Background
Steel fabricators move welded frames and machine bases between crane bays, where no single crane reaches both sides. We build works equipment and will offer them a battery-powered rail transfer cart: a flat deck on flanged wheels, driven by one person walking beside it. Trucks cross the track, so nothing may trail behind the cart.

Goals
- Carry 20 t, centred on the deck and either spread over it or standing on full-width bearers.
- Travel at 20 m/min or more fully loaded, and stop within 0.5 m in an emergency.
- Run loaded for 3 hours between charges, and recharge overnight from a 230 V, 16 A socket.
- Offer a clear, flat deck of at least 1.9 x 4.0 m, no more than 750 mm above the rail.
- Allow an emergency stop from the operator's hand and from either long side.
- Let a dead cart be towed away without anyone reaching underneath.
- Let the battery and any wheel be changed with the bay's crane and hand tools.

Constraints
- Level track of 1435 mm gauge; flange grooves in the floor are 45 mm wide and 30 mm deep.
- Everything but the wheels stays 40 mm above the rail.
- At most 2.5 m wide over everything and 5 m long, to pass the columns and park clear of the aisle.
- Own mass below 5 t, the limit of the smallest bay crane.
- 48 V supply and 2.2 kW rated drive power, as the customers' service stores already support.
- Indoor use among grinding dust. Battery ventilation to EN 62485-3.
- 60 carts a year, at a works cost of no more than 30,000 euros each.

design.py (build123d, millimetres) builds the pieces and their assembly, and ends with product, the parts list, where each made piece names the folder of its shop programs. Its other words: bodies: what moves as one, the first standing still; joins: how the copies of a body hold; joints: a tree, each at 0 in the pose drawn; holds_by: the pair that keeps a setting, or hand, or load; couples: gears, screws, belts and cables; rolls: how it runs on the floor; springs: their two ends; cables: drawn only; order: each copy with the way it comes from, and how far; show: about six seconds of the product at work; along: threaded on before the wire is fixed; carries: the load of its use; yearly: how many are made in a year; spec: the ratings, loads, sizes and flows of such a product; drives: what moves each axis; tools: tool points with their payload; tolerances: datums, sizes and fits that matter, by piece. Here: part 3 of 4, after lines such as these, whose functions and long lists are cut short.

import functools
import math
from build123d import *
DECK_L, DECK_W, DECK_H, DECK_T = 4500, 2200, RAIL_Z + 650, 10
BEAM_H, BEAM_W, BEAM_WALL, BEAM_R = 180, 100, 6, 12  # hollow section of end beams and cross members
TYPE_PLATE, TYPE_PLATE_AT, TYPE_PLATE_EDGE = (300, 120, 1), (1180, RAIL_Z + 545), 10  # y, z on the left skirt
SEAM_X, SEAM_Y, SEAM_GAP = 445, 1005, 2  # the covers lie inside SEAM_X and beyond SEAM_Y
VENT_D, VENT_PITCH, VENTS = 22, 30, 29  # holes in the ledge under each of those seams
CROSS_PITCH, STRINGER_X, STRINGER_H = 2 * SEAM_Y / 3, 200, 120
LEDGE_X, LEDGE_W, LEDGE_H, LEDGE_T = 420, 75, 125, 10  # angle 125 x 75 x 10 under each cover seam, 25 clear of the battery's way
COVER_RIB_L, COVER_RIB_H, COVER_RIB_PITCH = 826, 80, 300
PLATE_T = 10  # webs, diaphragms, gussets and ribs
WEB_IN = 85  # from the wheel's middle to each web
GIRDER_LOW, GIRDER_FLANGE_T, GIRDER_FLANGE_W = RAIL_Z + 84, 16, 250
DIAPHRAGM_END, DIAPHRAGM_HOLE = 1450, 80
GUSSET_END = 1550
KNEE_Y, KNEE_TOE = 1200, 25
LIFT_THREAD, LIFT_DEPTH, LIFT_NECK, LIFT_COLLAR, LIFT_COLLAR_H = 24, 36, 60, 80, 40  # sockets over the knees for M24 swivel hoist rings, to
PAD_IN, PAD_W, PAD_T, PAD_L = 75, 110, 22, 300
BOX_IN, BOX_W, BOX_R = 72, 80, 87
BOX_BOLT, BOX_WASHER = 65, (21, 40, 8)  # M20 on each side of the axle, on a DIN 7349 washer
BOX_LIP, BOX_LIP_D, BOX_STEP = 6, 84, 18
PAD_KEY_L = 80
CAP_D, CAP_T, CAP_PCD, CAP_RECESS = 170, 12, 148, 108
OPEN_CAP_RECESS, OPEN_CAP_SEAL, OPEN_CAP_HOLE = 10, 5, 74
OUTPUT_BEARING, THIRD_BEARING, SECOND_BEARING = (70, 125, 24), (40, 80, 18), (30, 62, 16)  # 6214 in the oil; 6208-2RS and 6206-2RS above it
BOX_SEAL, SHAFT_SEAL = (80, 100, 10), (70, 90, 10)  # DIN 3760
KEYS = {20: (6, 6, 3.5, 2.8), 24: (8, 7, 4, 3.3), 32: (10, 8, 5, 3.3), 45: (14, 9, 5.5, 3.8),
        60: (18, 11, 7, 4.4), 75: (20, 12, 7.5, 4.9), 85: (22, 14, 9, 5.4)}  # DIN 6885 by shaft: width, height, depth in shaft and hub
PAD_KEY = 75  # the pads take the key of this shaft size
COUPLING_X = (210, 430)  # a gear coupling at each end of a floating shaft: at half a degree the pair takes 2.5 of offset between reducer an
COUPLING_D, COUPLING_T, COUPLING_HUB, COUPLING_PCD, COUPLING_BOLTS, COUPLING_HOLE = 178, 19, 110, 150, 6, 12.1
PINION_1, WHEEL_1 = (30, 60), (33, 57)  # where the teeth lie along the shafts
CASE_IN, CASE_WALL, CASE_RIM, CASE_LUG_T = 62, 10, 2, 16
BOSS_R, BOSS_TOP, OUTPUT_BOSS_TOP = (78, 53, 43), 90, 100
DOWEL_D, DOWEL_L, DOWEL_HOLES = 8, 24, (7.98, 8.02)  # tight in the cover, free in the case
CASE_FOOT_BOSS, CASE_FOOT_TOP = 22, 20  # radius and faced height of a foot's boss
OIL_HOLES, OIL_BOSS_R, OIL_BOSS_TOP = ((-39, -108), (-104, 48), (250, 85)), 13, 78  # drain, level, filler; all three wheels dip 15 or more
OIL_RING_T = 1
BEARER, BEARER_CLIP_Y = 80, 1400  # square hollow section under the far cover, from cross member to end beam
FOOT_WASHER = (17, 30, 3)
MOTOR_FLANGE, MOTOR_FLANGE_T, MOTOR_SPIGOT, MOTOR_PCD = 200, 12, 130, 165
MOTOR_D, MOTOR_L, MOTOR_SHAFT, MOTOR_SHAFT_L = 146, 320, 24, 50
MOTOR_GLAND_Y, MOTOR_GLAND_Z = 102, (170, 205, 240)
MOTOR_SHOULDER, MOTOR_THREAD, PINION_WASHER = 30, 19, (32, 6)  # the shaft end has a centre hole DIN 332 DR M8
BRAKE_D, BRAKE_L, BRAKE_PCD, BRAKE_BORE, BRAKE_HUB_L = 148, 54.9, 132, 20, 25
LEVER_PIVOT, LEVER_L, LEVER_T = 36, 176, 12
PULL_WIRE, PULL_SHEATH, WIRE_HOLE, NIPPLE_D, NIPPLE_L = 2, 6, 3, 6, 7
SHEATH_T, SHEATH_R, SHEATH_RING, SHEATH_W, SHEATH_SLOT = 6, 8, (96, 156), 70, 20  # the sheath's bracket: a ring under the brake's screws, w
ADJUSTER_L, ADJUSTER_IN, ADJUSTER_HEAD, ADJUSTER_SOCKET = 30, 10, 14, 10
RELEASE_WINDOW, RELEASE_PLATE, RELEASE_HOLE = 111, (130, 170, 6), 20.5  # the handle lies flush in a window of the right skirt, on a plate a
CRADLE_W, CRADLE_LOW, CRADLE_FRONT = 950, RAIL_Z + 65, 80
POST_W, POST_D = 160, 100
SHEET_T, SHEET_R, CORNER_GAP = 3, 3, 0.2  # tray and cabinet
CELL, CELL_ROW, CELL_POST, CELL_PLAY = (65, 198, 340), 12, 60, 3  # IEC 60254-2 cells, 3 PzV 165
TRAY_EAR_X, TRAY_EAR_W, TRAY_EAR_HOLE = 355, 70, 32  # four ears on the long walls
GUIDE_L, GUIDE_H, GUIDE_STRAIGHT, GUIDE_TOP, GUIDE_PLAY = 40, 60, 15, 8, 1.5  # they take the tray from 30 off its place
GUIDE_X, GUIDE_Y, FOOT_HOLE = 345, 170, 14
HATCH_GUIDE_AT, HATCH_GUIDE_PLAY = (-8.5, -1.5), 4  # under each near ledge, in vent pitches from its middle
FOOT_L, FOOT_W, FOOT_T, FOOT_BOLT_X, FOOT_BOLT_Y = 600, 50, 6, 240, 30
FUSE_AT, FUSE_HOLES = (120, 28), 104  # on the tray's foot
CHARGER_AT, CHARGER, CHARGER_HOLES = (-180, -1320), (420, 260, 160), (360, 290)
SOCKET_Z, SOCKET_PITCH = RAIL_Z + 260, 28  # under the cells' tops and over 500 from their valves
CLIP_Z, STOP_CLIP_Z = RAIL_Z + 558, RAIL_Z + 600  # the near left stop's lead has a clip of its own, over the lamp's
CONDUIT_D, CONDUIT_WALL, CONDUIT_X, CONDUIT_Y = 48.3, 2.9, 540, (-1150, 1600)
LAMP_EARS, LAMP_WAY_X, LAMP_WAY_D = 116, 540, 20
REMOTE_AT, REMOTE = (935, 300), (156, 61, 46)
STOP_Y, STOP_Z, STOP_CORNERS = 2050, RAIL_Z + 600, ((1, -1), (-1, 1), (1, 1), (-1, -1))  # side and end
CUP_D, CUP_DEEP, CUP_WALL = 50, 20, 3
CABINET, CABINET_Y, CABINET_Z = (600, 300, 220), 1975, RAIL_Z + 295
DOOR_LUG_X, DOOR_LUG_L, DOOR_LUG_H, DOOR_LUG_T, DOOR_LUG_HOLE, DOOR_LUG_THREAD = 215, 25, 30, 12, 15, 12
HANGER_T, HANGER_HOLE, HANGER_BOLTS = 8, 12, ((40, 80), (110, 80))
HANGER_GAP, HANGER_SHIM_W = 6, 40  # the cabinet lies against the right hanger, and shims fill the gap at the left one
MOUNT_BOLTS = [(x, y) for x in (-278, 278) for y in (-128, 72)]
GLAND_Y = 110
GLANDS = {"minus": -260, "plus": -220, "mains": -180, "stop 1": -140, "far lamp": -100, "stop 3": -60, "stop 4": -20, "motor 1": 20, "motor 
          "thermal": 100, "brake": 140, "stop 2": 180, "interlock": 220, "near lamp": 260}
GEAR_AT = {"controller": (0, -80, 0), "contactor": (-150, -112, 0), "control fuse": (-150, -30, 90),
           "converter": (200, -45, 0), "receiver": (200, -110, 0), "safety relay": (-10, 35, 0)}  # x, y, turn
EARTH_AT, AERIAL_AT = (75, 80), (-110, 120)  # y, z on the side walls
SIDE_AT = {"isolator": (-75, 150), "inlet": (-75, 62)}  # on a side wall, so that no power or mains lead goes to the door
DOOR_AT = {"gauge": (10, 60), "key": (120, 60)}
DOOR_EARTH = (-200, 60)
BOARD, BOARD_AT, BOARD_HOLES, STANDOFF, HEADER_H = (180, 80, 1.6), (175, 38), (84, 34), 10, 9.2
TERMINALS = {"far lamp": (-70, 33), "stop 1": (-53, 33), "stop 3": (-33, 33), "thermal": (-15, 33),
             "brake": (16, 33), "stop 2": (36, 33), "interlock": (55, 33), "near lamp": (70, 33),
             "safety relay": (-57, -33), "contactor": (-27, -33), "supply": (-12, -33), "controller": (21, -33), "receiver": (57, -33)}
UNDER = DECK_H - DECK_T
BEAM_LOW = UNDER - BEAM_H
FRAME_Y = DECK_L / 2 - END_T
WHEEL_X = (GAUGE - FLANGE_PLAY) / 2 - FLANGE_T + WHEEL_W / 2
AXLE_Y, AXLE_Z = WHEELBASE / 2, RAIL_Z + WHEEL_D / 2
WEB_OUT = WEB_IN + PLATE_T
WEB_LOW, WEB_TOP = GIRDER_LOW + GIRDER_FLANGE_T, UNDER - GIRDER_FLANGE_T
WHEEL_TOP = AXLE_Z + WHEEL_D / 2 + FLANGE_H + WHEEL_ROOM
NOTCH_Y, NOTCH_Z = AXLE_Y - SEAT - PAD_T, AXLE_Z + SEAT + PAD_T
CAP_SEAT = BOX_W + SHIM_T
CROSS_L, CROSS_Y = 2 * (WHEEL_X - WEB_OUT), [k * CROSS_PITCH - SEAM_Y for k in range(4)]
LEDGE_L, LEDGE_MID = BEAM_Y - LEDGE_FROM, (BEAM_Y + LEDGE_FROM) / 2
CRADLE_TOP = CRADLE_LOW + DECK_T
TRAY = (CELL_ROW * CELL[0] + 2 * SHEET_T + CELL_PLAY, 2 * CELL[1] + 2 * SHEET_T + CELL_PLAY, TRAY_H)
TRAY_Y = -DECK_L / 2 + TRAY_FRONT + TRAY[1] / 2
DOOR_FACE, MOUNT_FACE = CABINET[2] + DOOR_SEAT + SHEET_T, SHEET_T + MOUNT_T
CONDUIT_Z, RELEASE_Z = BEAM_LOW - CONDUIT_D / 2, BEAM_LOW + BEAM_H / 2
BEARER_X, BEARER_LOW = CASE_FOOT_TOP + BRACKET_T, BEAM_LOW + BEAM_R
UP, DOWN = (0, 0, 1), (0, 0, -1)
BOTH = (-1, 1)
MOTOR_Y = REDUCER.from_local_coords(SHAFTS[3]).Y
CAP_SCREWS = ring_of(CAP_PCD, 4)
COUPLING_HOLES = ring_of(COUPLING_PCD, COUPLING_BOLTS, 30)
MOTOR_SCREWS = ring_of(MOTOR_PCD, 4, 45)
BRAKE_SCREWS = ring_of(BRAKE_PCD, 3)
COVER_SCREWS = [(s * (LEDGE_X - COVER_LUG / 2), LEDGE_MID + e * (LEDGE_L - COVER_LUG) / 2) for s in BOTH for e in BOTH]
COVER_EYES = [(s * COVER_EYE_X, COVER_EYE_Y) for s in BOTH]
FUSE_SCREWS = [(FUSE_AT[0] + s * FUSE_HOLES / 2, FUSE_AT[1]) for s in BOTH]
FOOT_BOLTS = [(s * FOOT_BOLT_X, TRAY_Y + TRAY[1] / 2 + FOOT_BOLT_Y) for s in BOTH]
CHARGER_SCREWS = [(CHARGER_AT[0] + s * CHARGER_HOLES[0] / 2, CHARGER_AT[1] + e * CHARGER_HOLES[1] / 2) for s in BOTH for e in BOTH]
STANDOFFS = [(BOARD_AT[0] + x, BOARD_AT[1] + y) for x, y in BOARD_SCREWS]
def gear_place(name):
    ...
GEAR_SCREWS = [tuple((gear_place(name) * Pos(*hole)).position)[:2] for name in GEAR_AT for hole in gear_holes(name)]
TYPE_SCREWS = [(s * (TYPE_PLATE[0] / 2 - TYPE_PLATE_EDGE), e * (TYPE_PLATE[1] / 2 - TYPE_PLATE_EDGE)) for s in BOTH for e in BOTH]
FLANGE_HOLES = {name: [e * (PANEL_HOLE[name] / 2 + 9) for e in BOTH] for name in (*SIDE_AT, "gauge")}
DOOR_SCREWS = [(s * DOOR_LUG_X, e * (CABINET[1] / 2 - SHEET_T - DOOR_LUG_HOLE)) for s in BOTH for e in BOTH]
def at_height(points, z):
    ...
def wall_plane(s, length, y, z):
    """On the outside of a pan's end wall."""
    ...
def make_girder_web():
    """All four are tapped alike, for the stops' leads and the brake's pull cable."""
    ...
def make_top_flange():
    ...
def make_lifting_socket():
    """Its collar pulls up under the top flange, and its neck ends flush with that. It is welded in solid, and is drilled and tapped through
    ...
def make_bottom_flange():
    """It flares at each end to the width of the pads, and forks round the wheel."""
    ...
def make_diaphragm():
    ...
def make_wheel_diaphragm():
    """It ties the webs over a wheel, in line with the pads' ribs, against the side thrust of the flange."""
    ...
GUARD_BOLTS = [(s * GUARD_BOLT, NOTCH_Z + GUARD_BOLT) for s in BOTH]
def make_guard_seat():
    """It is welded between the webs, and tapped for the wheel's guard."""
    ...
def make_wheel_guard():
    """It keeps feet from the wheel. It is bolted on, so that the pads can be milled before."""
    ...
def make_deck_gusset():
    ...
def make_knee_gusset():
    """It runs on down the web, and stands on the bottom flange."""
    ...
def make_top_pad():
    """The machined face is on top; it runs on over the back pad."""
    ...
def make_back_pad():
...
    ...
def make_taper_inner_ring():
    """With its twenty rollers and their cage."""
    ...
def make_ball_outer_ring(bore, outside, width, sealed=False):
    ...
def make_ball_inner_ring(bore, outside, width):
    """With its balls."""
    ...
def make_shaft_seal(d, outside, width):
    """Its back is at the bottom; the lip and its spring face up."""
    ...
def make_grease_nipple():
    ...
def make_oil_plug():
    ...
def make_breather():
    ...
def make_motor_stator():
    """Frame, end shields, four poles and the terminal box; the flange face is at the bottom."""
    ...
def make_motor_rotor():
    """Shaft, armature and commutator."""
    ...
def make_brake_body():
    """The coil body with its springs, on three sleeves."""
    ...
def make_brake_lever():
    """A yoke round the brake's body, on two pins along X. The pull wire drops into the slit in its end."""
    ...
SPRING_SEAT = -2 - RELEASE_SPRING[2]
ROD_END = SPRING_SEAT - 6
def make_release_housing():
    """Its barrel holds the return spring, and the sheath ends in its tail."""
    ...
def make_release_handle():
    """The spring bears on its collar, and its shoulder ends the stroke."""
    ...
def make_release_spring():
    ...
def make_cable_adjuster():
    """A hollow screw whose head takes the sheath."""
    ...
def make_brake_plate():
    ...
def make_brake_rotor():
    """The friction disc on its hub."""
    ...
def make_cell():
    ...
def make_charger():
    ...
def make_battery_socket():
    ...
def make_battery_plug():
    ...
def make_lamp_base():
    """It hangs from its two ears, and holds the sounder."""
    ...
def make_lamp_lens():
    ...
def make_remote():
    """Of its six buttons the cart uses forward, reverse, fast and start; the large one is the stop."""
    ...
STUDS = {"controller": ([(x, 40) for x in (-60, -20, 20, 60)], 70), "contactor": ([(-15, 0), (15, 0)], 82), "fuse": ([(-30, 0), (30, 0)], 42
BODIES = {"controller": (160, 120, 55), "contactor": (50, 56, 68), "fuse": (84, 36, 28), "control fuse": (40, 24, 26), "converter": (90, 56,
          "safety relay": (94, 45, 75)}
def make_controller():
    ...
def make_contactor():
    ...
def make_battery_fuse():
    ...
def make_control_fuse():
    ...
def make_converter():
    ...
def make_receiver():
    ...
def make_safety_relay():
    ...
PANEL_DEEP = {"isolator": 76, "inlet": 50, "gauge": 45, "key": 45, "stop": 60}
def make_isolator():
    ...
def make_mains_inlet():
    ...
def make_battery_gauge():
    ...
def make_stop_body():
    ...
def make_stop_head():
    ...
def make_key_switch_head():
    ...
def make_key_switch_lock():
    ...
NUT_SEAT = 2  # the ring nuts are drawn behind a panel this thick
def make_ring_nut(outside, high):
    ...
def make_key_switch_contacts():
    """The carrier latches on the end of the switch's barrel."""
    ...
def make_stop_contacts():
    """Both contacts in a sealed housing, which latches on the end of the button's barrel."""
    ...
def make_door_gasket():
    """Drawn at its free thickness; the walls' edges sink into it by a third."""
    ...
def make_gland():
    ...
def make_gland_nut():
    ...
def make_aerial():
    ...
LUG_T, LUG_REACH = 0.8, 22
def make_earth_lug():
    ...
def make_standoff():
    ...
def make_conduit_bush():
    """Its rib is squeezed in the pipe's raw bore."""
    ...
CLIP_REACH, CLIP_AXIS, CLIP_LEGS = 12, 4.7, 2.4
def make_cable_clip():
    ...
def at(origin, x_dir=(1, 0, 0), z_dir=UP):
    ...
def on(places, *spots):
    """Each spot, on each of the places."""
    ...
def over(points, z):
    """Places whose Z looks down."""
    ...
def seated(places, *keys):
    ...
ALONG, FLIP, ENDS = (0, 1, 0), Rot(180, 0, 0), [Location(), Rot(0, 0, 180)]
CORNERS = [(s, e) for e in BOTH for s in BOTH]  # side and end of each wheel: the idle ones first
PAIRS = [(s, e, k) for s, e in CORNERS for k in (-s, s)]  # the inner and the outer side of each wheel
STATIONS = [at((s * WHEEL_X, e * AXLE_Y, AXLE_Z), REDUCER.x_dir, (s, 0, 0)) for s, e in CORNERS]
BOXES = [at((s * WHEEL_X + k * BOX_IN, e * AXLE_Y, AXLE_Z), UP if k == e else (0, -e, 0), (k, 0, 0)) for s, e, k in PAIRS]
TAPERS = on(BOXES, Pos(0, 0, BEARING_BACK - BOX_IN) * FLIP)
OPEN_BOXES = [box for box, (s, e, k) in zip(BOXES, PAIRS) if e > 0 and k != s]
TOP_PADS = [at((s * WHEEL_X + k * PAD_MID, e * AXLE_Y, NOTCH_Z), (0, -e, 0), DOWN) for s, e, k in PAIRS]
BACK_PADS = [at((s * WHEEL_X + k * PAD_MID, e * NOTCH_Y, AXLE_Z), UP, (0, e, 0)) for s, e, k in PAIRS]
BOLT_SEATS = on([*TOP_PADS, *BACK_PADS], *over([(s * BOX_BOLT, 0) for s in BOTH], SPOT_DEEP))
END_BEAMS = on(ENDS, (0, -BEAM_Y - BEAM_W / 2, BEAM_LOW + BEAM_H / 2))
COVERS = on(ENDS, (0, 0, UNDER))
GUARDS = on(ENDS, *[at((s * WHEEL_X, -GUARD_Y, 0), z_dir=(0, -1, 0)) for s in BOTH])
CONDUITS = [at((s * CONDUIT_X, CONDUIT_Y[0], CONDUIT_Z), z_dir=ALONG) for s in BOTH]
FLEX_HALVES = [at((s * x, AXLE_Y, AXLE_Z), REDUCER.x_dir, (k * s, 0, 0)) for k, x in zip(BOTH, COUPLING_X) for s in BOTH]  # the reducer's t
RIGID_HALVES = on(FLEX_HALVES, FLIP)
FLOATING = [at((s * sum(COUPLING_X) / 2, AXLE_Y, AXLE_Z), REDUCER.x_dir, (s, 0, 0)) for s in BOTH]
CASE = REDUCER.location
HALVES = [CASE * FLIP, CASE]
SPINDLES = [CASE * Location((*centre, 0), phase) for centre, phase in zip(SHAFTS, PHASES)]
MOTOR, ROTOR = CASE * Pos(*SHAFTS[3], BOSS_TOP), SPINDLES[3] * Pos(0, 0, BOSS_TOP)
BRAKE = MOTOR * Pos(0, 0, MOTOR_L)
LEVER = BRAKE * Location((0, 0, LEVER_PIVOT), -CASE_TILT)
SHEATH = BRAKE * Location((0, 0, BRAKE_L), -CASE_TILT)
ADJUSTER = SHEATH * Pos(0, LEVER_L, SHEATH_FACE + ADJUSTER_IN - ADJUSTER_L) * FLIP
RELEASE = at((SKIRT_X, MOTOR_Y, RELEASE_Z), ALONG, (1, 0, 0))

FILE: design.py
BEARER_AT = Pos(BEARER_X + BEARER / 2, LEDGE_MID, BEARER_LOW + BEARER / 2)
BLIND_CAPS, OPEN_CAPS = on([box for box in BOXES if box not in OPEN_BOXES], (0, 0, CAP_SEAT)), on(OPEN_BOXES, (0, 0, CAP_SEAT))
LIFTS = [Pos(s * WHEEL_X, e * KNEE_Y, WEB_TOP) for s, e in CORNERS]
LEDGES = [at((s * (LEDGE_X + LEDGE_W), e * LEDGE_MID, UNDER), (0, -s, 0), DOWN) for s, e in CORNERS]
POSTS = [Pos(s * (SEAM_X - POST_W / 2), -LEDGE_MID + e * (LEDGE_L - POST_D) / 2, CRADLE_TOP) for s, e in CORNERS]
STOPS = [at((s * (DECK_W / 2 - CUP_DEEP), e * STOP_Y, STOP_Z), ALONG, (s, 0, 0)) for s, e in STOP_CORNERS]
WEB_GLANDS = [*[at((s * (WHEEL_X + k * WEB_OUT), e * STOP_Y, STOP_Z), ALONG, (k * s, 0, 0)) for s, e in STOP_CORNERS for k in BOTH],
              *[at((WHEEL_X + k * WEB_OUT, MOTOR_Y, RELEASE_Z), ALONG, (k, 0, 0)) for k in BOTH]]
TRAY_AT = Pos(0, TRAY_Y, CRADLE_TOP)
GUIDES = [*[at((s * GUIDE_X - e * PLATE_T / 2, e * (TRAY[1] / 2 + GUIDE_PLAY), 0), (0, e, 0), (e, 0, 0)) for s, e in CORNERS],
          *[at((s * (TRAY[0] / 2 + GUIDE_PLAY), GUIDE_Y + s * PLATE_T / 2, 0), (s, 0, 0), (0, -s, 0)) for s in BOTH]]
BALL_SEATS = [[spindle * turn * Pos(0, 0, CASE_IN) for turn in (FLIP, Location())] for spindle in SPINDLES[:3]]
OIL_PORTS = on([CASE], *at_height(OIL_HOLES, OIL_BOSS_TOP), *over(OIL_HOLES, -OIL_BOSS_TOP))
FOOT = Pos(0, TRAY_Y + TRAY[1] / 2, CRADLE_TOP)
FUSE = FOOT * Pos(*FUSE_AT, FOOT_T)
CELLS = [Pos((k - (CELL_ROW - 1) / 2) * CELL[0], TRAY_Y + e * CELL[1] / 2, CRADLE_TOP + SHEET_T) for e in BOTH for k in range(CELL_ROW)]
SOCKET = POSTS[3] * at((0, -POST_D / 2, SOCKET_Z - CRADLE_TOP), z_dir=(0, -1, 0))
CLIPS = [*[at((s * (LEDGE_X + LEDGE_W), -LEDGE_MID, CLIP_Z), DOWN, (s, 0, 0)) for s in BOTH], BEARER_AT * at(BEARER_CLIP, (0, -1, 0)),
         at((LEDGE_T - LEDGE_X - LEDGE_W, LEDGE_MID, CLIP_Z), DOWN, (1, 0, 0)),  # this one holds the brake's lead up, clear of the turning couplings
         at((-LEDGE_X - LEDGE_W, -LEDGE_MID, STOP_CLIP_Z), DOWN, (-1, 0, 0))]
LAMPS = on(END_BEAMS, Pos(*LAMP_HOLE) * FLIP)
PANEL = at((0, CABINET_Y, CABINET_Z), (-1, 0, 0), ALONG)
ON_DOOR = {name: [PANEL * Pos(x, y, DOOR_FACE)] for name, (x, y) in DOOR_AT.items()}
ON_SIDE = {name: [PANEL * wall_plane(-1, CABINET[0], *p).location * Rot(0, 0, 90)] for name, p in SIDE_AT.items()}
FLANGE_SEATS = [place * Pos(0, out) for name, (place,) in {**ON_SIDE, "gauge": ON_DOOR["gauge"]}.items() for out in FLANGE_HOLES[name]]
HANGER_SEATS = on([PANEL], *[wall_plane(s, CABINET[0], *p).location for s in BOTH for p in HANGER_BOLTS])
EARTH_SEAT = PANEL * wall_plane(-1, CABINET[0], *EARTH_AT).location
DOOR_EARTH_SEAT = PANEL * Pos(*DOOR_EARTH, DOOR_FACE)
INLET_LUG, LID_LUG = [seat * Location((0, 0, -SHEET_T - LUG_T), 90) * FLIP for seat in (EARTH_SEAT, DOOR_EARTH_SEAT)]
BOND_LUG = INLET_LUG * Location((0, 0, LUG_T), 180)
ON_WALL = {name: [PANEL * gear_place(name)] for name in GEAR_AT}

AT = {
    "Girder web": [Plane.YZ.offset(s * WHEEL_X + x).location for s in BOTH for x in (-WEB_OUT, WEB_IN)],
    "Top flange": [at((s * WHEEL_X, 0, WEB_TOP), ALONG) for s in BOTH],
    "Bottom flange": [at((s * WHEEL_X, 0, GIRDER_LOW), ALONG) for s in BOTH],
    "Diaphragm": [end * at((WHEEL_X, y + PLATE_T / 2, (WEB_LOW + WEB_TOP) / 2), z_dir=(0, -1, 0)) for end in ENDS for y in (-DIAPHRAGM_END, *CROSS_Y, DIAPHRAGM_END)],
    "Wheel diaphragm": [at((s * WHEEL_X, e * AXLE_Y + PLATE_T / 2, (WHEEL_TOP + WEB_TOP) / 2), z_dir=(0, -1, 0)) for s, e in CORNERS],
    "Guard seat": GUARDS,
    "Wheel guard": on(GUARDS, (0, 0, PLATE_T)),
    "Guard bolt": on(GUARDS, *at_height(GUARD_BOLTS, 2 * PLATE_T)),
    "Deck gusset": [end * at((WHEEL_X + WEB_OUT, y + PLATE_T / 2, BEAM_LOW), z_dir=(0, -1, 0)) for end in ENDS for y in (-GUSSET_END, *CROSS_Y, GUSSET_END)],
    "Knee gusset": [end * at((WHEEL_X + WEB_OUT, e * KNEE_Y + PLATE_T / 2, BEAM_LOW), z_dir=(0, -1, 0)) for end in ENDS for e in BOTH],
    "Lifting socket": LIFTS,
    "Lifting plug": on(LIFTS, (0, 0, DECK_H - WEB_TOP)),
    "Top pad": TOP_PADS,
    "Back pad": BACK_PADS,
    "Pad rib": [*[at((s * WHEEL_X + k * WEB_OUT, e * AXLE_Y + k * PLATE_T / 2, NOTCH_Z), (k, 0, 0), (0, -k, 0)) for s, e, k in PAIRS],
                *[at((s * WHEEL_X + k * WEB_OUT, e * NOTCH_Y, AXLE_Z + k * e * PLATE_T / 2), (k, 0, 0), (0, 0, -k * e)) for s, e, k in PAIRS]],
    "Cross member": [Pos(0, y, BEAM_LOW + BEAM_H / 2) for y in CROSS_Y],
    "Stringer": [at((s * STRINGER_X - PLATE_T / 2, k * CROSS_PITCH, UNDER - STRINGER_H), ALONG, (1, 0, 0)) for k in (-1, 0, 1) for s in BOTH],
    "End beam": END_BEAMS,
    "End plate": on(ENDS, Plane.XZ.offset(FRAME_Y).location),
    "Skirt": [SKIRTS[1].location],
    "Left skirt": [SKIRTS[-1].location],
    "Type plate": [TYPE_FACE.location],
    "Type plate screw": on([TYPE_FACE.location], *at_height(TYPE_SCREWS, TYPE_PLATE[2])),
    "Stop cup": STOPS,
    "Release plate": on([RELEASE], FLIP),
    "Battery ledge": LEDGES[:2],
    "Cover ledge": LEDGES[2:],
    "Cover lug": on(COVERS, *at_height(COVER_SCREWS, -LEDGE_T)),
    "Side deck": [at((s * (DECK_W / 2 + SEAM_X) / 2, 0, UNDER), (0, s, 0)) for s in BOTH],
    "Middle deck": [at((0, 0, UNDER), ALONG)],
    "Deck cover": COVERS,
    "Cover rib": on(COVERS, *[at((0, LEDGE_MID + k * COVER_RIB_PITCH - PLATE_T / 2, 0), z_dir=ALONG) for k in (-1, 0, 1)]),
    "Cover screw": on(COVERS, *at_height(COVER_SCREWS, DECK_T)),
    "Eye plug": on(COVERS, *at_height(COVER_EYES, DECK_T)),
    "Cradle post": POSTS[:3],
    "Socket post": POSTS[3:],
    "Cradle floor": [Pos(0, 0, CRADLE_LOW)],
    "Tray guide": on([TRAY_AT], *GUIDES),
    "Hatch guide": [at((s * LEDGE_X, k * VENT_PITCH - LEDGE_MID + s * PLATE_T / 2, UNDER - LEDGE_T), (s, 0, 0), (0, -s, 0)) for s in BOTH for k in HATCH_GUIDE_AT],
    "Conduit": CONDUITS,
    "Conduit bush": on(CONDUITS, FLIP, (0, 0, CONDUIT_Y[1] - CONDUIT_Y[0])),
    "Cabinet hanger": [Plane.YZ.offset(x).location for x in (-CABINET[0] / 2 - HANGER_GAP - HANGER_T, CABINET[0] / 2)],
    "Hanger shim": [at((-CABINET[0] / 2 - HANGER_GAP, *HANGER_HOLES[1]), ALONG, (1, 0, 0))],
    "Drive bearer": [BEARER_AT],
    "Reducer bracket": [Plane.YZ.offset(CASE_FOOT_TOP).location],
    "Bracket rib": [at((BEARER_X, y + PLATE_T / 2, BEARER_LOW), z_dir=(0, -1, 0)) for y, _ in BRACKET_HOLES[::2]],
    "Wheel": STATIONS,
    "Wheel key": seated(STATIONS, WHEEL_KEY),
    "Idle axle": STATIONS[:2],
    "Drive axle": STATIONS[2:],
    "Bearing box": BOXES,
    "Box seal": on(BOXES, Pos(0, 0, BOX_LIP + BOX_SEAL[2]) * FLIP),  # lip toward the wheel: it keeps dirt out and lets spent grease by
    "Grease nipple": [*on(BLIND_CAPS, (*BLIND_GREASE[:2], CAP_T)), *on(OPEN_CAPS, (*OPEN_GREASE[:2], CAP_T))],
    "Taper outer ring": TAPERS,
    "Taper inner ring": TAPERS,
    "Cap shim": on(BOXES, (0, 0, BOX_W)),
    "Blind cap": BLIND_CAPS,
    "Open cap": OPEN_CAPS,
    "Cap bolt": on(BOXES, *at_height(CAP_SCREWS, CAP_SEAT + CAP_T)),
    "Pad key": on(TOP_PADS, (0, 0, PAD_T - KEYS[PAD_KEY][2])),
    "Box washer": BOLT_SEATS,
    "Box bolt": on(BOLT_SEATS, (0, 0, BOX_WASHER[2])),
    "Shaft seal": [*on(HALVES, Pos(0, 0, OUTPUT_BOSS_TOP) * FLIP), *on(OPEN_BOXES, Pos(0, 0, CAP_SEAT + OPEN_CAP_SEAL) * FLIP)],
    "Floating shaft": FLOATING,
    "Coupling half": RIGID_HALVES,
    "Coupling hub": FLEX_HALVES,
    "Coupling sleeve": FLEX_HALVES,
    "Coupling key": [*seated(SPINDLES[:1], *OUTPUT_KEYS), *seated(STATIONS[2:], AXLE_KEY), *seated(FLOATING, *FLOATING_KEYS)],

    "Coupling bolt": on(RIGID_HALVES, *at_height(COUPLING_HOLES, COUPLING_T)),
    "Coupling nut": on(FLEX_HALVES, *at_height(COUPLING_HOLES, COUPLING_T)),
    "Reducer case": [CASE],
    "Reducer cover": [CASE],
    "Dowel": on([CASE], (*DOWELS[0], -DOWEL_L / 2)),
    "Diamond dowel": on([CASE], at((*DOWELS[1], -DOWEL_L / 2), Vector(DOWELS[0]) - Vector(DOWELS[1]))),
    "Case screw": on([CASE], *over(CASE_SCREWS, -CASE_LUG_T)),
    "Oil ring": OIL_PORTS,
    "Oil plug": on(OIL_PORTS[:-1], (0, 0, OIL_RING_T)),
    "Breather": on(OIL_PORTS[-1:], (0, 0, OIL_RING_T)),
    "Output shaft": SPINDLES[:1],
    "Output gear": SPINDLES[:1],
    "Output gear key": seated(SPINDLES[:1], KEY_3),
    "Third shaft": SPINDLES[1:2],
    "Second gear": SPINDLES[1:2],
    "Second gear key": seated(SPINDLES[1:2], KEY_2),
    "Second shaft": SPINDLES[2:3],
    "First gear": SPINDLES[2:3],
    "First gear key": seated(SPINDLES[2:3], KEY_1),
    "Motor pinion": SPINDLES[3:],
    "Pinion washer": on(SPINDLES[3:], *over([(0, 0)], PINION_1[0])),
    "Pinion screw": on(SPINDLES[3:], *over([(0, 0)], PINION_1[0] - PINION_WASHER[1])),
    "Pinion key": seated([ROTOR], MOTOR_KEY),
    **{f"{shaft} {ring} ring": seats for shaft, seats in zip(("Output", "Third", "Second"), BALL_SEATS) for ring in ("outer", "inner")},
    "Motor stator": [MOTOR],
    "Motor rotor": [ROTOR],
    "Motor screw": on([MOTOR], *at_height(MOTOR_SCREWS, MOTOR_FLANGE_T)),
    "Brake key": seated([ROTOR], BRAKE_KEY),
    "Brake rotor": [ROTOR * Pos(0, 0, MOTOR_L)],
    "Brake plate": [BRAKE],
    "Brake body": [BRAKE],
    "Brake lever": [LEVER],
    "Release housing": [RELEASE],
    "Release handle": [RELEASE],
    "Release spring": on([RELEASE], (0, 0, SPRING_SEAT)),
    "Release nut": on([RELEASE], Pos(0, 0, -RELEASE_PLATE[2]) * FLIP),
    "Sheath bracket": [SHEATH],
    "Cable adjuster": [ADJUSTER],
    "Adjuster nut": on([SHEATH], *over([(0, LEVER_L)], SHEATH_FACE - SHEATH_T), (0, LEVER_L, SHEATH_FACE)),
    "Brake screw": on([BRAKE], *at_height(BRAKE_SCREWS, BRAKE_L + SHEATH_T)),
    "Reducer washer": on([CASE], *at_height(FOOT_HOLES, CASE_FOOT_TOP), *over(FOOT_HOLES, -BEARER_X)),
    "Reducer bolt": on([CASE], *at_height(FOOT_HOLES, CASE_FOOT_TOP + FOOT_WASHER[2])),
    "Reducer nut": on([CASE], *over(FOOT_HOLES, -BEARER_X - FOOT_WASHER[2])),
    "Battery tray": [TRAY_AT],
    "Tray ear": on([TRAY_AT], *[at((s * TRAY_EAR_X, e * TRAY[1] / 2, 0), (-e, 0, 0), (0, e, 0)) for s, e in CORNERS]),
    "Tray foot": [FOOT],
    "Battery fuse": [FUSE],
    "Fuse screw": on([FOOT], *at_height(FUSE_SCREWS, FOOT_T + 3)),
    "Tray bolt": [Pos(x, y, CRADLE_TOP + FOOT_T) for x, y in FOOT_BOLTS],
    "Cell": CELLS,
    "Charger": [Pos(*CHARGER_AT, CRADLE_TOP)],
    "Charger screw": [Pos(x, y, CRADLE_TOP + 3) for x, y in CHARGER_SCREWS],
    "Battery socket": [SOCKET],
    "Battery plug": [SOCKET],
    "Socket screw": on([SOCKET], *[(0, e * SOCKET_PITCH / 2, 25) for e in BOTH]),
    "Cable clip": CLIPS,
    "Lamp base": LAMPS,
    "Lamp lens": LAMPS,
    "Frame screw": [*on(LAMPS, *[(s * LAMP_EARS / 2, 0, 3) for s in BOTH]), *on(CLIPS, (0, 0, CLIP_LEGS))],
    "Remote": [Pos(*REMOTE_AT, DECK_H)],
    "Cabinet": [PANEL],
    "Cabinet door": [PANEL * Pos(0, 0, DOOR_FACE) * Rot(0, 180, 0)],
    "Door lug": on([PANEL], *[at((s * DOOR_LUG_X + e * DOOR_LUG_T / 2, e * (CABINET[1] / 2 - SHEET_T), DOOR_FACE - SHEET_T - DOOR_LUG_H), (0, -e, 0), (-e, 0, 0))
                              for s, e in CORNERS]),
    "Door gasket": on([PANEL], (0, 0, DOOR_FACE - SHEET_T)),
    "Door screw": on([PANEL], *at_height(DOOR_SCREWS, DOOR_FACE)),
    "Hanger bolt": [*on(HANGER_SEATS[:2], (0, 0, HANGER_T)), *on(HANGER_SEATS[2:], (0, 0, HANGER_GAP + HANGER_T))],
    "Hanger nut": on(HANGER_SEATS, Pos(0, 0, -SHEET_T) * FLIP),
    "Mounting plate": on([PANEL], (0, 0, SHEET_T)),
    "Plate bolt": on([PANEL], *over(MOUNT_BOLTS, 0)),
    "Plate nut": on([PANEL], *at_height(MOUNT_BOLTS, MOUNT_FACE)),
    "Gland": [*on([PANEL], *over([(x, GLAND_Y) for x in GLANDS.values()], 0)), *on(END_BEAMS, at(LAMP_WAY, z_dir=ALONG)), *WEB_GLANDS],
    "Gland nut": on([PANEL], *[(x, GLAND_Y, SHEET_T) for x in GLANDS.values()]),
    "Aerial": [PANEL * wall_plane(1, CABINET[0], *AERIAL_AT).location],
    "Aerial nut": [PANEL * wall_plane(1, CABINET[0] - 2 * SHEET_T, *AERIAL_AT).location * FLIP],
    **{name.capitalize(): places for name, places in ON_WALL.items()},
    "Wall screw": on([PANEL], *at_height(GEAR_SCREWS, MOUNT_FACE + 3)),
    "Lock washer": on([INLET_LUG, LID_LUG], (0, 0, -LUG_T)),
    "Earth lug": [INLET_LUG, BOND_LUG, LID_LUG],
    "Earth screw": [BOND_LUG * Pos(0, 0, LUG_T), DOOR_EARTH_SEAT],
    "Earth nut": [LID_LUG * Pos(0, 0, LUG_T)],
    "Standoff": on([PANEL], *at_height(STANDOFFS, MOUNT_FACE)),
    "Relay board": on([PANEL], (*BOARD_AT, MOUNT_FACE + STANDOFF)),
    "Board screw": on([PANEL], *at_height(STANDOFFS, MOUNT_FACE + STANDOFF + BOARD[2])),
    "Isolator": ON_SIDE["isolator"],
    "Mains inlet": ON_SIDE["inlet"],
    "Battery gauge": ON_DOOR["gauge"],
    "Flange screw": on(FLANGE_SEATS, (0, 0, 3)),
    "Flange nut": on(FLANGE_SEATS, Pos(0, 0, -SHEET_T) * FLIP),
    **{f"Stop {part}": STOPS for part in ("body", "head", "contacts")},
    **{f"Key switch {part}": ON_DOOR["key"] for part in ("head", "lock", "contacts")},
    "Stop nut": on(STOPS, (0, 0, NUT_SEAT - CUP_WALL)),
    "Key switch nut": on(ON_DOOR["key"], (0, 0, NUT_SEAT - SHEET_T)),
}

if __name__ == "__main__":
    assembly = Compound(children=[
        *[place * piece for piece in [make_girder_web()] for place in AT["Girder web"]],  # Girder web
        *[place * piece for piece in [make_top_flange()] for place in AT["Top flange"]],  # Top flange
        *[place * piece for piece in [make_bottom_flange()] for place in AT["Bottom flange"]],  # Bottom flange
        *[place * piece for piece in [make_diaphragm()] for place in AT["Diaphragm"]],  # Diaphragm
        *[place * piece for piece in [make_wheel_diaphragm()] for place in AT["Wheel diaphragm"]],  # Wheel diaphragm
        *[place * piece for piece in [make_guard_seat()] for place in AT["Guard seat"]],  # Guard seat
        *[place * piece for piece in [make_wheel_guard()] for place in AT["Wheel guard"]],  # Wheel guard
        *[place * piece for piece in [make_hex_bolt(10, 25)] for place in AT["Guard bolt"]],  # Guard bolt
        *[place * piece for piece in [make_deck_gusset()] for place in AT["Deck gusset"]],  # Deck gusset
        *[place * piece for piece in [make_knee_gusset()] for place in AT["Knee gusset"]],  # Knee gusset
        *[place * piece for piece in [make_lifting_socket()] for place in AT["Lifting socket"]],  # Lifting socket
        *[place * piece for piece in [make_set_screw(LIFT_THREAD, 25)] for place in AT["Lifting plug"]],  # Lifting plug
        *[place * piece for piece in [make_top_pad()] for place in AT["Top pad"]],  # Top pad
        *[place * piece for piece in [make_back_pad()] for place in AT["Back pad"]],  # Back pad
        *[place * piece for piece in [make_pad_rib()] for place in AT["Pad rib"]],  # Pad rib
        *[place * piece for piece in [make_cross_member()] for place in AT["Cross member"]],  # Cross member
        *[place * piece for piece in [make_stringer()] for place in AT["Stringer"]],  # Stringer
        *[place * piece for piece in [make_end_beam()] for place in AT["End beam"]],  # End beam
        *[place * piece for piece in [make_end_plate()] for place in AT["End plate"]],  # End plate
        *[place * piece for piece in [make_skirt()] for place in AT["Skirt"]],  # Skirt
        *[place * piece for piece in [make_left_skirt()] for place in AT["Left skirt"]],  # Left skirt
        *[place * piece for piece in [make_type_plate()] for place in AT["Type plate"]],  # Type plate
        *[place * piece for piece in [make_cap_screw(3, 6)] for place in AT["Type plate screw"]],  # Type plate screw
        *[place * piece for piece in [make_stop_cup()] for place in AT["Stop cup"]],  # Stop cup
        *[place * piece for piece in [make_release_plate()] for place in AT["Release plate"]],  # Release plate
        *[place * piece for piece in [make_battery_ledge()] for place in AT["Battery ledge"]],  # Battery ledge
        *[place * piece for piece in [make_cover_ledge()] for place in AT["Cover ledge"]],  # Cover ledge
        *[place * piece for piece in [make_cover_lug()] for place in AT["Cover lug"]],  # Cover lug
        *[place * piece for piece in [make_side_deck()] for place in AT["Side deck"]],  # Side deck
        *[place * piece for piece in [make_middle_deck()] for place in AT["Middle deck"]],  # Middle deck
        *[place * piece for piece in [make_deck_cover()] for place in AT["Deck cover"]],  # Deck cover
        *[place * piece for piece in [make_cover_rib()] for place in AT["Cover rib"]],  # Cover rib
        *[place * piece for piece in [make_cover_screw()] for place in AT["Cover screw"]],  # Cover screw
        *[place * piece for piece in [make_set_screw(10, 10)] for place in AT["Eye plug"]],  # Eye plug
        *[place * piece for piece in [make_cradle_post()] for place in AT["Cradle post"]],  # Cradle post
        *[place * piece for piece in [make_socket_post()] for place in AT["Socket post"]],  # Socket post
        *[place * piece for piece in [make_cradle_floor()] for place in AT["Cradle floor"]],  # Cradle floor
        *[place * piece for piece in [make_tray_guide()] for place in AT["Tray guide"]],  # Tray guide
        *[place * piece for piece in [make_hatch_guide()] for place in AT["Hatch guide"]],  # Hatch guide
        *[place * piece for piece in [make_conduit()] for place in AT["Conduit"]],  # Conduit
        *[place * piece for piece in [make_conduit_bush()] for place in AT["Conduit bush"]],  # Conduit bush
        *[place * piece for piece in [make_cabinet_hanger()] for place in AT["Cabinet hanger"]],  # Cabinet hanger
        *[place * piece for piece in [make_drive_bearer()] for place in AT["Drive bearer"]],  # Drive bearer
        *[place * piece for piece in [make_reducer_bracket()] for place in AT["Reducer bracket"]],  # Reducer bracket
        *[place * piece for piece in [make_bracket_rib()] for place in AT["Bracket rib"]],  # Bracket rib
        *[place * piece for piece in [make_wheel()] for place in AT["Wheel"]],  # Wheel
        *[place * piece for piece in [make_key(*WHEEL_KEY)] for place in AT["Wheel key"]],  # Wheel key
        *[place * piece for piece in [make_idle_axle()] for place in AT["Idle axle"]],  # Idle axle
        *[place * piece for piece in [make_drive_axle()] for place in AT["Drive axle"]],  # Drive axle
        *[place * piece for piece in [make_bearing_box()] for place in AT["Bearing box"]],  # Bearing box
        *[place * piece for piece in [make_shaft_seal(*BOX_SEAL)] for place in AT["Box seal"]],  # Box seal
        *[place * piece for piece in [make_grease_nipple()] for place in AT["Grease nipple"]],  # Grease nipple
        *[place * piece for piece in [make_taper_outer_ring()] for place in AT["Taper outer ring"]],  # Taper outer ring
        *[place * piece for piece in [make_taper_inner_ring()] for place in AT["Taper inner ring"]],  # Taper inner ring
        *[place * piece for piece in [make_blind_cap()] for place in AT["Blind cap"]],  # Blind cap
        *[place * piece for piece in [make_open_cap()] for place in AT["Open cap"]],  # Open cap
        *[place * piece for piece in [make_cap_shim()] for place in AT["Cap shim"]],  # Cap shim
        *[place * piece for piece in [make_hex_bolt(10, 25)] for place in AT["Cap bolt"]],  # Cap bolt
        *[place * piece for piece in [make_key(PAD_KEY, 0, PAD_KEY_L)] for place in AT["Pad key"]],  # Pad key
        *[place * piece for piece in [make_washer(*BOX_WASHER)] for place in AT["Box washer"]],  # Box washer
        *[place * piece for piece in [make_hex_bolt(20, 60)] for place in AT["Box bolt"]],  # Box bolt
        *[place * piece for piece in [make_shaft_seal(*SHAFT_SEAL)] for place in AT["Shaft seal"]],  # Shaft seal
        *[place * piece for piece in [make_floating_shaft()] for place in AT["Floating shaft"]],  # Floating shaft
        *[place * piece for piece in [make_coupling_half()] for place in AT["Coupling half"]],  # Coupling half
        *[place * piece for piece in [make_coupling_hub()] for place in AT["Coupling hub"]],  # Coupling hub
        *[place * piece for piece in [make_coupling_sleeve()] for place in AT["Coupling sleeve"]],  # Coupling sleeve
        *[place * piece for piece in [make_key(*AXLE_KEY)] for place in AT["Coupling key"]],  # Coupling key
        *[place * piece for piece in [make_cap_screw(12, 65)] for place in AT["Coupling bolt"]],  # Coupling bolt
        *[place * piece for piece in [make_lock_nut(12)] for place in AT["Coupling nut"]],  # Coupling nut
        *[place * piece for piece in [make_reducer_case()] for place in AT["Reducer case"]],  # Reducer case
        *[place * piece for piece in [make_reducer_cover()] for place in AT["Reducer cover"]],  # Reducer cover
        *[place * piece for piece in [make_dowel()] for place in AT["Dowel"]],  # Dowel
        *[place * piece for piece in [make_diamond_dowel()] for place in AT["Diamond dowel"]],  # Diamond dowel
        *[place * piece for piece in [make_cap_screw(8, 30)] for place in AT["Case screw"]],  # Case screw
        *[place * piece for piece in [make_washer(10.2, 14, OIL_RING_T)] for place in AT["Oil ring"]],  # Oil ring
        *[place * piece for piece in [make_oil_plug()] for place in AT["Oil plug"]],  # Oil plug
        *[place * piece for piece in [make_breather()] for place in AT["Breather"]],  # Breather
        *[place * piece for piece in [make_output_shaft()] for place in AT["Output shaft"]],  # Output shaft
        *[place * piece for piece in [make_output_gear()] for place in AT["Output gear"]],  # Output gear
        *[place * piece for piece in [make_key(*KEY_3)] for place in AT["Output gear key"]],  # Output gear key
        *[place * piece for piece in [make_third_shaft()] for place in AT["Third shaft"]],  # Third shaft
        *[place * piece for piece in [make_second_gear()] for place in AT["Second gear"]],  # Second gear
        *[place * piece for piece in [make_key(*KEY_2)] for place in AT["Second gear key"]],  # Second gear key
        *[place * piece for piece in [make_second_shaft()] for place in AT["Second shaft"]],  # Second shaft
        *[place * piece for piece in [make_first_gear()] for place in AT["First gear"]],  # First gear
        *[place * piece for piece in [make_key(*KEY_1)] for place in AT["First gear key"]],  # First gear key
        *[place * piece for piece in [make_motor_pinion()] for place in AT["Motor pinion"]],  # Motor pinion
        *[place * piece for piece in [make_pinion_washer()] for place in AT["Pinion washer"]],  # Pinion washer
        *[place * piece for piece in [make_cap_screw(8, 30)] for place in AT["Pinion screw"]],  # Pinion screw
        *[place * piece for piece in [make_key(*MOTOR_KEY)] for place in AT["Pinion key"]],  # Pinion key
        *[place * piece for piece in [make_ball_outer_ring(*OUTPUT_BEARING)] for place in AT["Output outer ring"]],  # Output outer ring
        *[place * piece for piece in [make_ball_inner_ring(*OUTPUT_BEARING)] for place in AT["Output inner ring"]],  # Output inner ring
        *[place * piece for piece in [make_ball_outer_ring(*THIRD_BEARING, sealed=True)] for place in AT["Third outer ring"]],  # Third outer ring
        *[place * piece for piece in [make_ball_inner_ring(*THIRD_BEARING)] for place in AT["Third inner ring"]],  # Third inner ring
        *[place * piece for piece in [make_ball_outer_ring(*SECOND_BEARING, sealed=True)] for place in AT["Second outer ring"]],  # Second outer ring
        *[place * piece for piece in [make_ball_inner_ring(*SECOND_BEARING)] for place in AT["Second inner ring"]],  # Second inner ring
        *[place * piece for piece in [make_motor_stator()] for place in AT["Motor stator"]],  # Motor stator
        *[place * piece for piece in [make_motor_rotor()] for place in AT["Motor rotor"]],  # Motor rotor
        *[place * piece for piece in [make_cap_screw(10, 25)] for place in AT["Motor screw"]],  # Motor screw
        *[place * piece for piece in [make_key(*BRAKE_KEY)] for place in AT["Brake key"]],  # Brake key
        *[place * piece for piece in [make_brake_rotor()] for place in AT["Brake rotor"]],  # Brake rotor
        *[place * piece for piece in [make_brake_plate()] for place in AT["Brake plate"]],  # Brake plate
        *[place * piece for piece in [make_brake_body()] for place in AT["Brake body"]],  # Brake body
        *[place * piece for piece in [make_brake_lever()] for place in AT["Brake lever"]],  # Brake lever
        *[place * piece for piece in [make_release_housing()] for place in AT["Release housing"]],  # Release housing
        *[place * piece for piece in [make_release_handle()] for place in AT["Release handle"]],  # Release handle
        *[place * piece for piece in [make_release_spring()] for place in AT["Release spring"]],  # Release spring
        *[place * piece for piece in [make_gland_nut()] for place in AT["Release nut"]],  # Release nut
        *[place * piece for piece in [make_sheath_bracket()] for place in AT["Sheath bracket"]],  # Sheath bracket
        *[place * piece for piece in [make_cable_adjuster()] for place in AT["Cable adjuster"]],  # Cable adjuster
        *[place * piece for piece in [make_nut(8)] for place in AT["Adjuster nut"]],  # Adjuster nut
        *[place * piece for piece in [make_cap_screw(6, 70)] for place in AT["Brake screw"]],  # Brake screw
        *[place * piece for piece in [make_washer(*FOOT_WASHER)] for place in AT["Reducer washer"]],  # Reducer washer
        *[place * piece for piece in [make_hex_bolt(16, 90)] for place in AT["Reducer bolt"]],  # Reducer bolt
        *[place * piece for piece in [make_lock_nut(16)] for place in AT["Reducer nut"]],  # Reducer nut
        *[place * piece for piece in [make_battery_tray()] for place in AT["Battery tray"]],  # Battery tray
        *[place * piece for piece in [make_tray_ear()] for place in AT["Tray ear"]],  # Tray ear
        *[place * piece for piece in [make_tray_foot()] for place in AT["Tray foot"]],  # Tray foot
        *[place * piece for piece in [make_battery_fuse()] for place in AT["Battery fuse"]],  # Battery fuse
        *[place * piece for piece in [make_cap_screw(5, 8)] for place in AT["Fuse screw"]],  # Fuse screw
        *[place * piece for piece in [make_flange_bolt(10, 20)] for place in AT["Tray bolt"]],  # Tray bolt
        *[place * piece for piece in [make_cell()] for place in AT["Cell"]],  # Cell
        *[place * piece for piece in [make_charger()] for place in AT["Charger"]],  # Charger
        *[place * piece for piece in [make_cap_screw(8, 12)] for place in AT["Charger screw"]],  # Charger screw
        *[place * piece for piece in [make_battery_socket()] for place in AT["Battery socket"]],  # Battery socket
        *[place * piece for piece in [make_battery_plug()] for place in AT["Battery plug"]],  # Battery plug
        *[place * piece for piece in [make_cap_screw(5, 30)] for place in AT["Socket screw"]],  # Socket screw
        *[place * piece for piece in [make_cable_clip()] for place in AT["Cable clip"]],  # Cable clip
        *[place * piece for piece in [make_lamp_base()] for place in AT["Lamp base"]],  # Lamp base
        *[place * piece for piece in [make_lamp_lens()] for place in AT["Lamp lens"]],  # Lamp lens
        *[place * piece for piece in [make_cap_screw(5, 10)] for place in AT["Frame screw"]],  # Frame screw
        *[place * piece for piece in [make_remote()] for place in AT["Remote"]],  # Remote
        *[place * piece for piece in [make_cabinet()] for place in AT["Cabinet"]],  # Cabinet
        *[place * piece for piece in [make_cabinet_door()] for place in AT["Cabinet door"]],  # Cabinet door
        *[place * piece for piece in [make_hanger_shim()] for place in AT["Hanger shim"]],  # Hanger shim
        *[place * piece for piece in [make_flange_bolt(8, 30)] for place in AT["Hanger bolt"]],  # Hanger bolt
        *[place * piece for piece in [make_lock_nut(8)] for place in AT["Hanger nut"]],  # Hanger nut
        *[place * piece for piece in [make_mounting_plate()] for place in AT["Mounting plate"]],  # Mounting plate
        *[place * piece for piece in [make_hex_bolt(8, 20)] for place in AT["Plate bolt"]],  # Plate bolt
        *[place * piece for piece in [make_lock_nut(8)] for place in AT["Plate nut"]],  # Plate nut
        *[place * piece for piece in [make_door_lug()] for place in AT["Door lug"]],  # Door lug
        *[place * piece for piece in [make_door_gasket()] for place in AT["Door gasket"]],  # Door gasket
        *[place * piece for piece in [make_cap_screw(6, 12)] for place in AT["Door screw"]],  # Door screw
        *[place * piece for piece in [make_gland()] for place in AT["Gland"]],  # Gland
        *[place * piece for piece in [make_gland_nut()] for place in AT["Gland nut"]],  # Gland nut
        *[place * piece for piece in [make_aerial()] for place in AT["Aerial"]],  # Aerial
        *[place * piece for piece in [make_nut(AERIAL_THREAD)] for place in AT["Aerial nut"]],  # Aerial nut
        *[place * piece for piece in [make_controller()] for place in AT["Controller"]],  # Controller
        *[place * piece for piece in [make_contactor()] for place in AT["Contactor"]],  # Contactor
        *[place * piece for piece in [make_control_fuse()] for place in AT["Control fuse"]],  # Control fuse
        *[place * piece for piece in [make_converter()] for place in AT["Converter"]],  # Converter
        *[place * piece for piece in [make_receiver()] for place in AT["Receiver"]],  # Receiver
        *[place * piece for piece in [make_safety_relay()] for place in AT["Safety relay"]],  # Safety relay
        *[place * piece for piece in [make_cap_screw(5, 8)] for place in AT["Wall screw"]],  # Wall screw
        *[place * piece for piece in [make_washer(5.3, 10, LUG_T)] for place in AT["Lock washer"]],  # Lock washer
        *[place * piece for piece in [make_earth_lug()] for place in AT["Earth lug"]],  # Earth lug
        *[place * piece for piece in [make_cap_screw(5, 12)] for place in AT["Earth screw"]],  # Earth screw
        *[place * piece for piece in [make_lock_nut(5)] for place in AT["Earth nut"]],  # Earth nut
        *[place * piece for piece in [make_standoff()] for place in AT["Standoff"]],  # Standoff
        *[place * piece for piece in [make_relay_board()] for place in AT["Relay board"]],  # Relay board
        *[place * piece for piece in [make_cap_screw(3, 6)] for place in AT["Board screw"]],  # Board screw
        *[place * piece for piece in [make_isolator()] for place in AT["Isolator"]],  # Isolator
        *[place * piece for piece in [make_mains_inlet()] for place in AT["Mains inlet"]],  # Mains inlet
        *[place * piece for piece in [make_battery_gauge()] for place in AT["Battery gauge"]],  # Battery gauge
        *[place * piece for piece in [make_cap_screw(5, 16)] for place in AT["Flange screw"]],  # Flange screw
        *[place * piece for piece in [make_lock_nut(5)] for place in AT["Flange nut"]],  # Flange nut
        *[place * piece for piece in [make_stop_body()] for place in AT["Stop body"]],  # Stop body
        *[place * piece for piece in [make_stop_head()] for place in AT["Stop head"]],  # Stop head
        *[place * piece for piece in [make_ring_nut(29, 6)] for place in AT["Stop nut"]],  # Stop nut
        *[place * piece for piece in [make_stop_contacts()] for place in AT["Stop contacts"]],  # Stop contacts
        *[place * piece for piece in [make_key_switch_head()] for place in AT["Key switch head"]],  # Key switch head
        *[place * piece for piece in [make_key_switch_lock()] for place in AT["Key switch lock"]],  # Key switch lock
        *[place * piece for piece in [make_ring_nut(28.6, 5)] for place in AT["Key switch nut"]],  # Key switch nut
        *[place * piece for piece in [make_key_switch_contacts()] for place in AT["Key switch contacts"]],  # Key switch contacts
    ])


# Cables

def spot(place, *point):
    return tuple((place * Pos(*point)).position)


def inside(*points):
    """Points in the cabinet."""
    return [spot(PANEL, *p) for p in points]


def cable(d, colour, *corners):
    """It runs straight from corner to corner, and takes each on a radius of 3.2 diameters."""
    points = [Vector(p) for p in corners]
    ways = [(b - a).normalized() for a, b in zip(points, points[1:])]
    through = [(points[0], ways[0])]
    for corner, before, after in zip(points[1:], ways, ways[1:]):
        reach = 3.2 * d * math.tan(math.radians(before.get_angle(after) / 2))
        through += [(corner - before * reach, before), (corner + after * reach, after)] if reach > 0.5 else [(corner, after)]
    through.append((points[-1], ways[-1]))
    return {"d": d, "finish": f"{colour} rubber", "through": [["frame", [round(v, 2) for v in p], [round(v, 3) for v in way]] for p, way in through]}


def gland(name, deep):
    """In through a gland of the cabinet, to a corner that deep."""
    return inside((GLANDS[name], GLAND_Y, -80), (GLANDS[name], GLAND_Y, deep))


def conduit(s, across, up, before, after):
    """Through a conduit, from a corner before its near end to one after its far end."""
    return [(s * (CONDUIT_X + across), y, CONDUIT_Z + up) for y in (CONDUIT_Y[0] - before, CONDUIT_Y[1] + after)]


def stud(name, k, high):
    """Down on to a unit's terminal stud from a corner that high."""
    x, y, top = spot(gear_place(name), *STUDS[name][0][k], STUDS[name][1])
    return inside((x, y, high), (x, y, top))


def terminal(name, high, across=0):
    """Down into a terminal of the relay board from a corner that high."""
    x, y = BOARD_AT[0] + TERMINALS[name][0] + across, BOARD_AT[1] + TERMINALS[name][1]
    return inside((x, y, high), (x, y, MOUNT_FACE + STANDOFF + BOARD[2] + HEADER_H))


def top_of(name, x, y, high):
    """Down on to the top of a unit on the wall."""
    x, y, top = spot(gear_place(name), x, y, BODIES[name][2])
    return inside((x, y, high), (x, y, top))


def behind(name, x, y, low):
    """Up into the back of a unit on the door."""
    x, y = DOOR_AT[name][0] + x, DOOR_AT[name][1] + y
    return inside((x, y, low), (x, y, DOOR_FACE - PANEL_DEEP[name]))


def beside(name, y, z, out):
    """Across into the back of a unit on the side wall, from a corner that far out."""
    x, y, z = PANEL_DEEP[name] - CABINET[0] / 2, SIDE_AT[name][0] + y, SIDE_AT[name][1] + z
    return inside((x + out, y, z), (x, y, z))


def lug_lead(lug, out):
    """Into an earth lug's barrel, from a corner that far out."""
    return [spot(lug, LUG_REACH + x, 0, 2.5) for x in (out, 0)]

def lamp_lead(end):
    """From the lamp up into its end beam, and out at the back."""
    way = (LAMP_WAY[0], LAMP_HOLE[1] + 15, 0), (LAMP_WAY[0], BEAM_W + 10, 0)
    return [spot(END_BEAMS[end], *p) for p in (LAMP_HOLE, (*LAMP_HOLE[:2], 0), *way)]


def motor_lead(k):
    return [spot(MOTOR, x, MOTOR_GLAND_Y, MOTOR_GLAND_Z[k]) for x in (-62, -120)]


def charger_lead(y, out):
    return [spot(AT["Charger"][0], CHARGER[0] / 2 + x, y, 90) for x in (16, out)]


def socket_lead(e, out):
    """Out of the back of the socket, and forward to a corner below the conduit's near end."""
    start, turn = (spot(SOCKET, x, e * SOCKET_PITCH / 2, 12.5) for x in (40, 90))
    return start, turn, (CONDUIT_X + 7 * e, CONDUIT_Y[0] - out, turn[2])


def post_lead(e, high):
    """Down on to the inner post of the last cell in a row, from a corner that high."""
    x, y, z = spot(CELLS[CELL_ROW - 1 if e < 0 else -1], 0, -e * CELL_POST, CELL[2] + 18)
    return (x, y, high), (x, y, z)


def plug_lead(e, x):
    """Out of the back of the plug, to a corner at that x."""
    start = spot(SOCKET, -100, e * SOCKET_PITCH / 2, 12.5)
    return start, (x, *start[1:])


def stop_lead(k):
    """From a stop button through both webs of its girder."""
    return [spot(STOPS[k], 0, 0, -PANEL_DEEP["stop"]), spot(WEB_GLANDS[2 * k], 0, 0, 60)]


def far_stop_lead(k):
    """Down under the ledge and the drive's bearer, and across to the cabinet."""
    start, (x, y, _) = stop_lead(k)
    name, low = f"stop {k + 1}", BEARER_LOW - 11
    mouth = gland(name, 0)[0]
    return [start, (x, y, STOP_Z), (x, mouth[1], low), (*mouth[:2], low)]


def clip_eye(k):
    return sorted((spot(CLIPS[k], CLIP_REACH, y, CLIP_AXIS) for y in (60, -60)), key=lambda point: point[1])


def charge_lead(y, x):
    """From the charger along the floor, and up into the socket."""
    end = spot(SOCKET, x, -27.5, 12.5)
    start = charger_lead(y, 0)[0]
    return start, (end[0], *start[1:]), (*end[:2], start[2]), end


def fuse_lead(k, high):
    """Down on to a stud of the battery's fuse."""
    x, y, z = spot(FUSE, *STUDS["fuse"][0][k], STUDS["fuse"][1])
    return (x, y, high), (x, y, z)


def cell_links():
    """Flexible links put the cells in series: along the front row, across at the left end, and back."""
    z, ends = CELL[2] + 10, []
    for row, e in ((CELLS[:CELL_ROW], -1), (CELLS[CELL_ROW:], 1)):
        ends += [[spot(row[k + j], 13 - 26 * j, e * (-1) ** k * CELL_POST, z) for j in (0, 1)] for k in range(CELL_ROW - 1)]
    ends.append([spot(CELLS[k], 0, e * (CELL_POST + 13), z) for k, e in ((0, 1), (CELL_ROW, -1))])
    return [cable(POWER, "black", *pair) for pair in ends]


POWER, MAINS, CHARGE, SIGNAL, WIRE = 11, 8, 7, 6, 3  # 25 mm2, 3 x 1.5 mm2, 10 mm2, 2 to 10 cores of 0.25 to 0.75 mm2, 1.5 mm2
# The release cable's sheath lies in slack waves: from its stop on the brake up over the bearer, down under the ledge, and up through the right girder
SHEATH_WAY = [("frame", point) for point in (spot(ADJUSTER, 0, 0, ADJUSTER_HEAD - ADJUSTER_SOCKET), spot(ADJUSTER, 0, 0, 60), *[spot(CLIPS[2], CLIP_REACH, e * BEARER / 2, CLIP_AXIS) for e in BOTH],
                                             (LEDGE_X + LEDGE_W / 2, MOTOR_Y, UNDER - LEDGE_H - 20), *[spot(place, 0, 0, 26) for place in WEB_GLANDS[-2:]], spot(RELEASE, 0, 0, ROD_END - 3))]
WIRE_WAY = [("brake lever", spot(LEVER, 0, LEVER_L, LEVER_T / 2 - NIPPLE_L)), ("frame", spot(ADJUSTER, 0, 0, -ADJUSTER_L)), *SHEATH_WAY, ("release handle", spot(RELEASE, 0, 0, ROD_END))]
NIPPLE_WAY = [("brake lever", spot(LEVER, 0, LEVER_L, LEVER_T / 2)), WIRE_WAY[0]]


# The product's lists

def copies(*names, where=lambda x, y, z: True):
    return [f"{name}-{k}" for name in names for k, place in enumerate(AT[name], 1) if where(*place.position)]


def near(point, reach):
    return lambda *p: math.dist(p, tuple(point)) < reach


def joined(how, name, *others):
    """Each copy of a piece with the nearest copy of each of the others, or with that many of the nearest: (name, count). A list of names counts as one."""
    pairs = []
    for k, place in enumerate(AT[name], 1):
        for other, count in (o if isinstance(o, tuple) else (o, 1) for o in others):
            kinds = other if isinstance(other, list) else [other]
            gaps = [(there.position - place.position).length for kind in kinds for there in AT[kind]]
            ranked = sorted(zip(gaps, copies(*kinds)), key=lambda pair: pair[0])
            pairs += [[f"{name}-{k}", copy, how] for _, copy in ranked[:count]]
    return pairs


def put(names, way=UP, travel=700):
    return {"put": names, "from": [round(v, 5) for v in way], "travel": travel}


def fit(name, travel, way=UP, where=lambda x, y, z: True, mates=(), then=None):
    """Steps that bring copies in along an axis of their own, each with its mates. Where that starts inside the cart, the way goes on."""
    ways = {}
    for k, place in enumerate(AT[name], 1):
        if where(*place.position):
            moves = [((place * Pos(*way)).position - place.position) * travel, *(then(*place.position) if then else [])]
            ways.setdefault(tuple(tuple(round(v, 3) for v in move) for move in moves), []).extend(f"{each}-{k}" for each in (name, *mates))
    return [{"put": names, "path": moves} if then else put(names, Vector(moves[0]).normalized(), travel) for moves, names in ways.items()]


def from_below(x, y, z):
    return [(0, 0, -700)]


def from_above(x, y, z):
    return [(0, 0, 700)]


def past_flange(x, y, z):
    """Half way down a girder's web, out past its bottom flange, and down."""
    return [(0, 0, -250), (math.copysign(80, x - WHEEL_X), 0, 0), (0, 0, -450)]


def from_end(x, y, z):
    return [(0, math.copysign(200, y), 0)]


def through_hatch(x, y, z):
    return [(-150, 0, 0), (0, 0, 450)]


def to_middle(x, y, z):
    return [(-x / 2, 0, 0), (0, 0, 600)]


def on_side_wall(x, y, z):
    return x > DOOR_LUG_X


def on_door(x, y, z):
    return x < DOOR_LUG_X


def off_axle(x, y, z):
    return [(0, 3 * (y - AXLE_Y), 3 * (z - AXLE_Z))]


def off_motor(x, y, z):
    return [(0, 3 * (y - MOTOR_Y), 3 * (z - MOTOR.position.Z))]


def round_pad(x, y, z):
    """Out past the pad's edge, and down."""
    return [(math.copysign(PAD_W / 2 + 25, x - math.copysign(WHEEL_X, x)), 0, 0), (0, 0, -700)]


def group(name, *steps):
    return {"group": name, "steps": list(steps)}


def corner(s, e):
    return lambda x, y, z: s * x > COUPLING_X[1] and e * y > 0
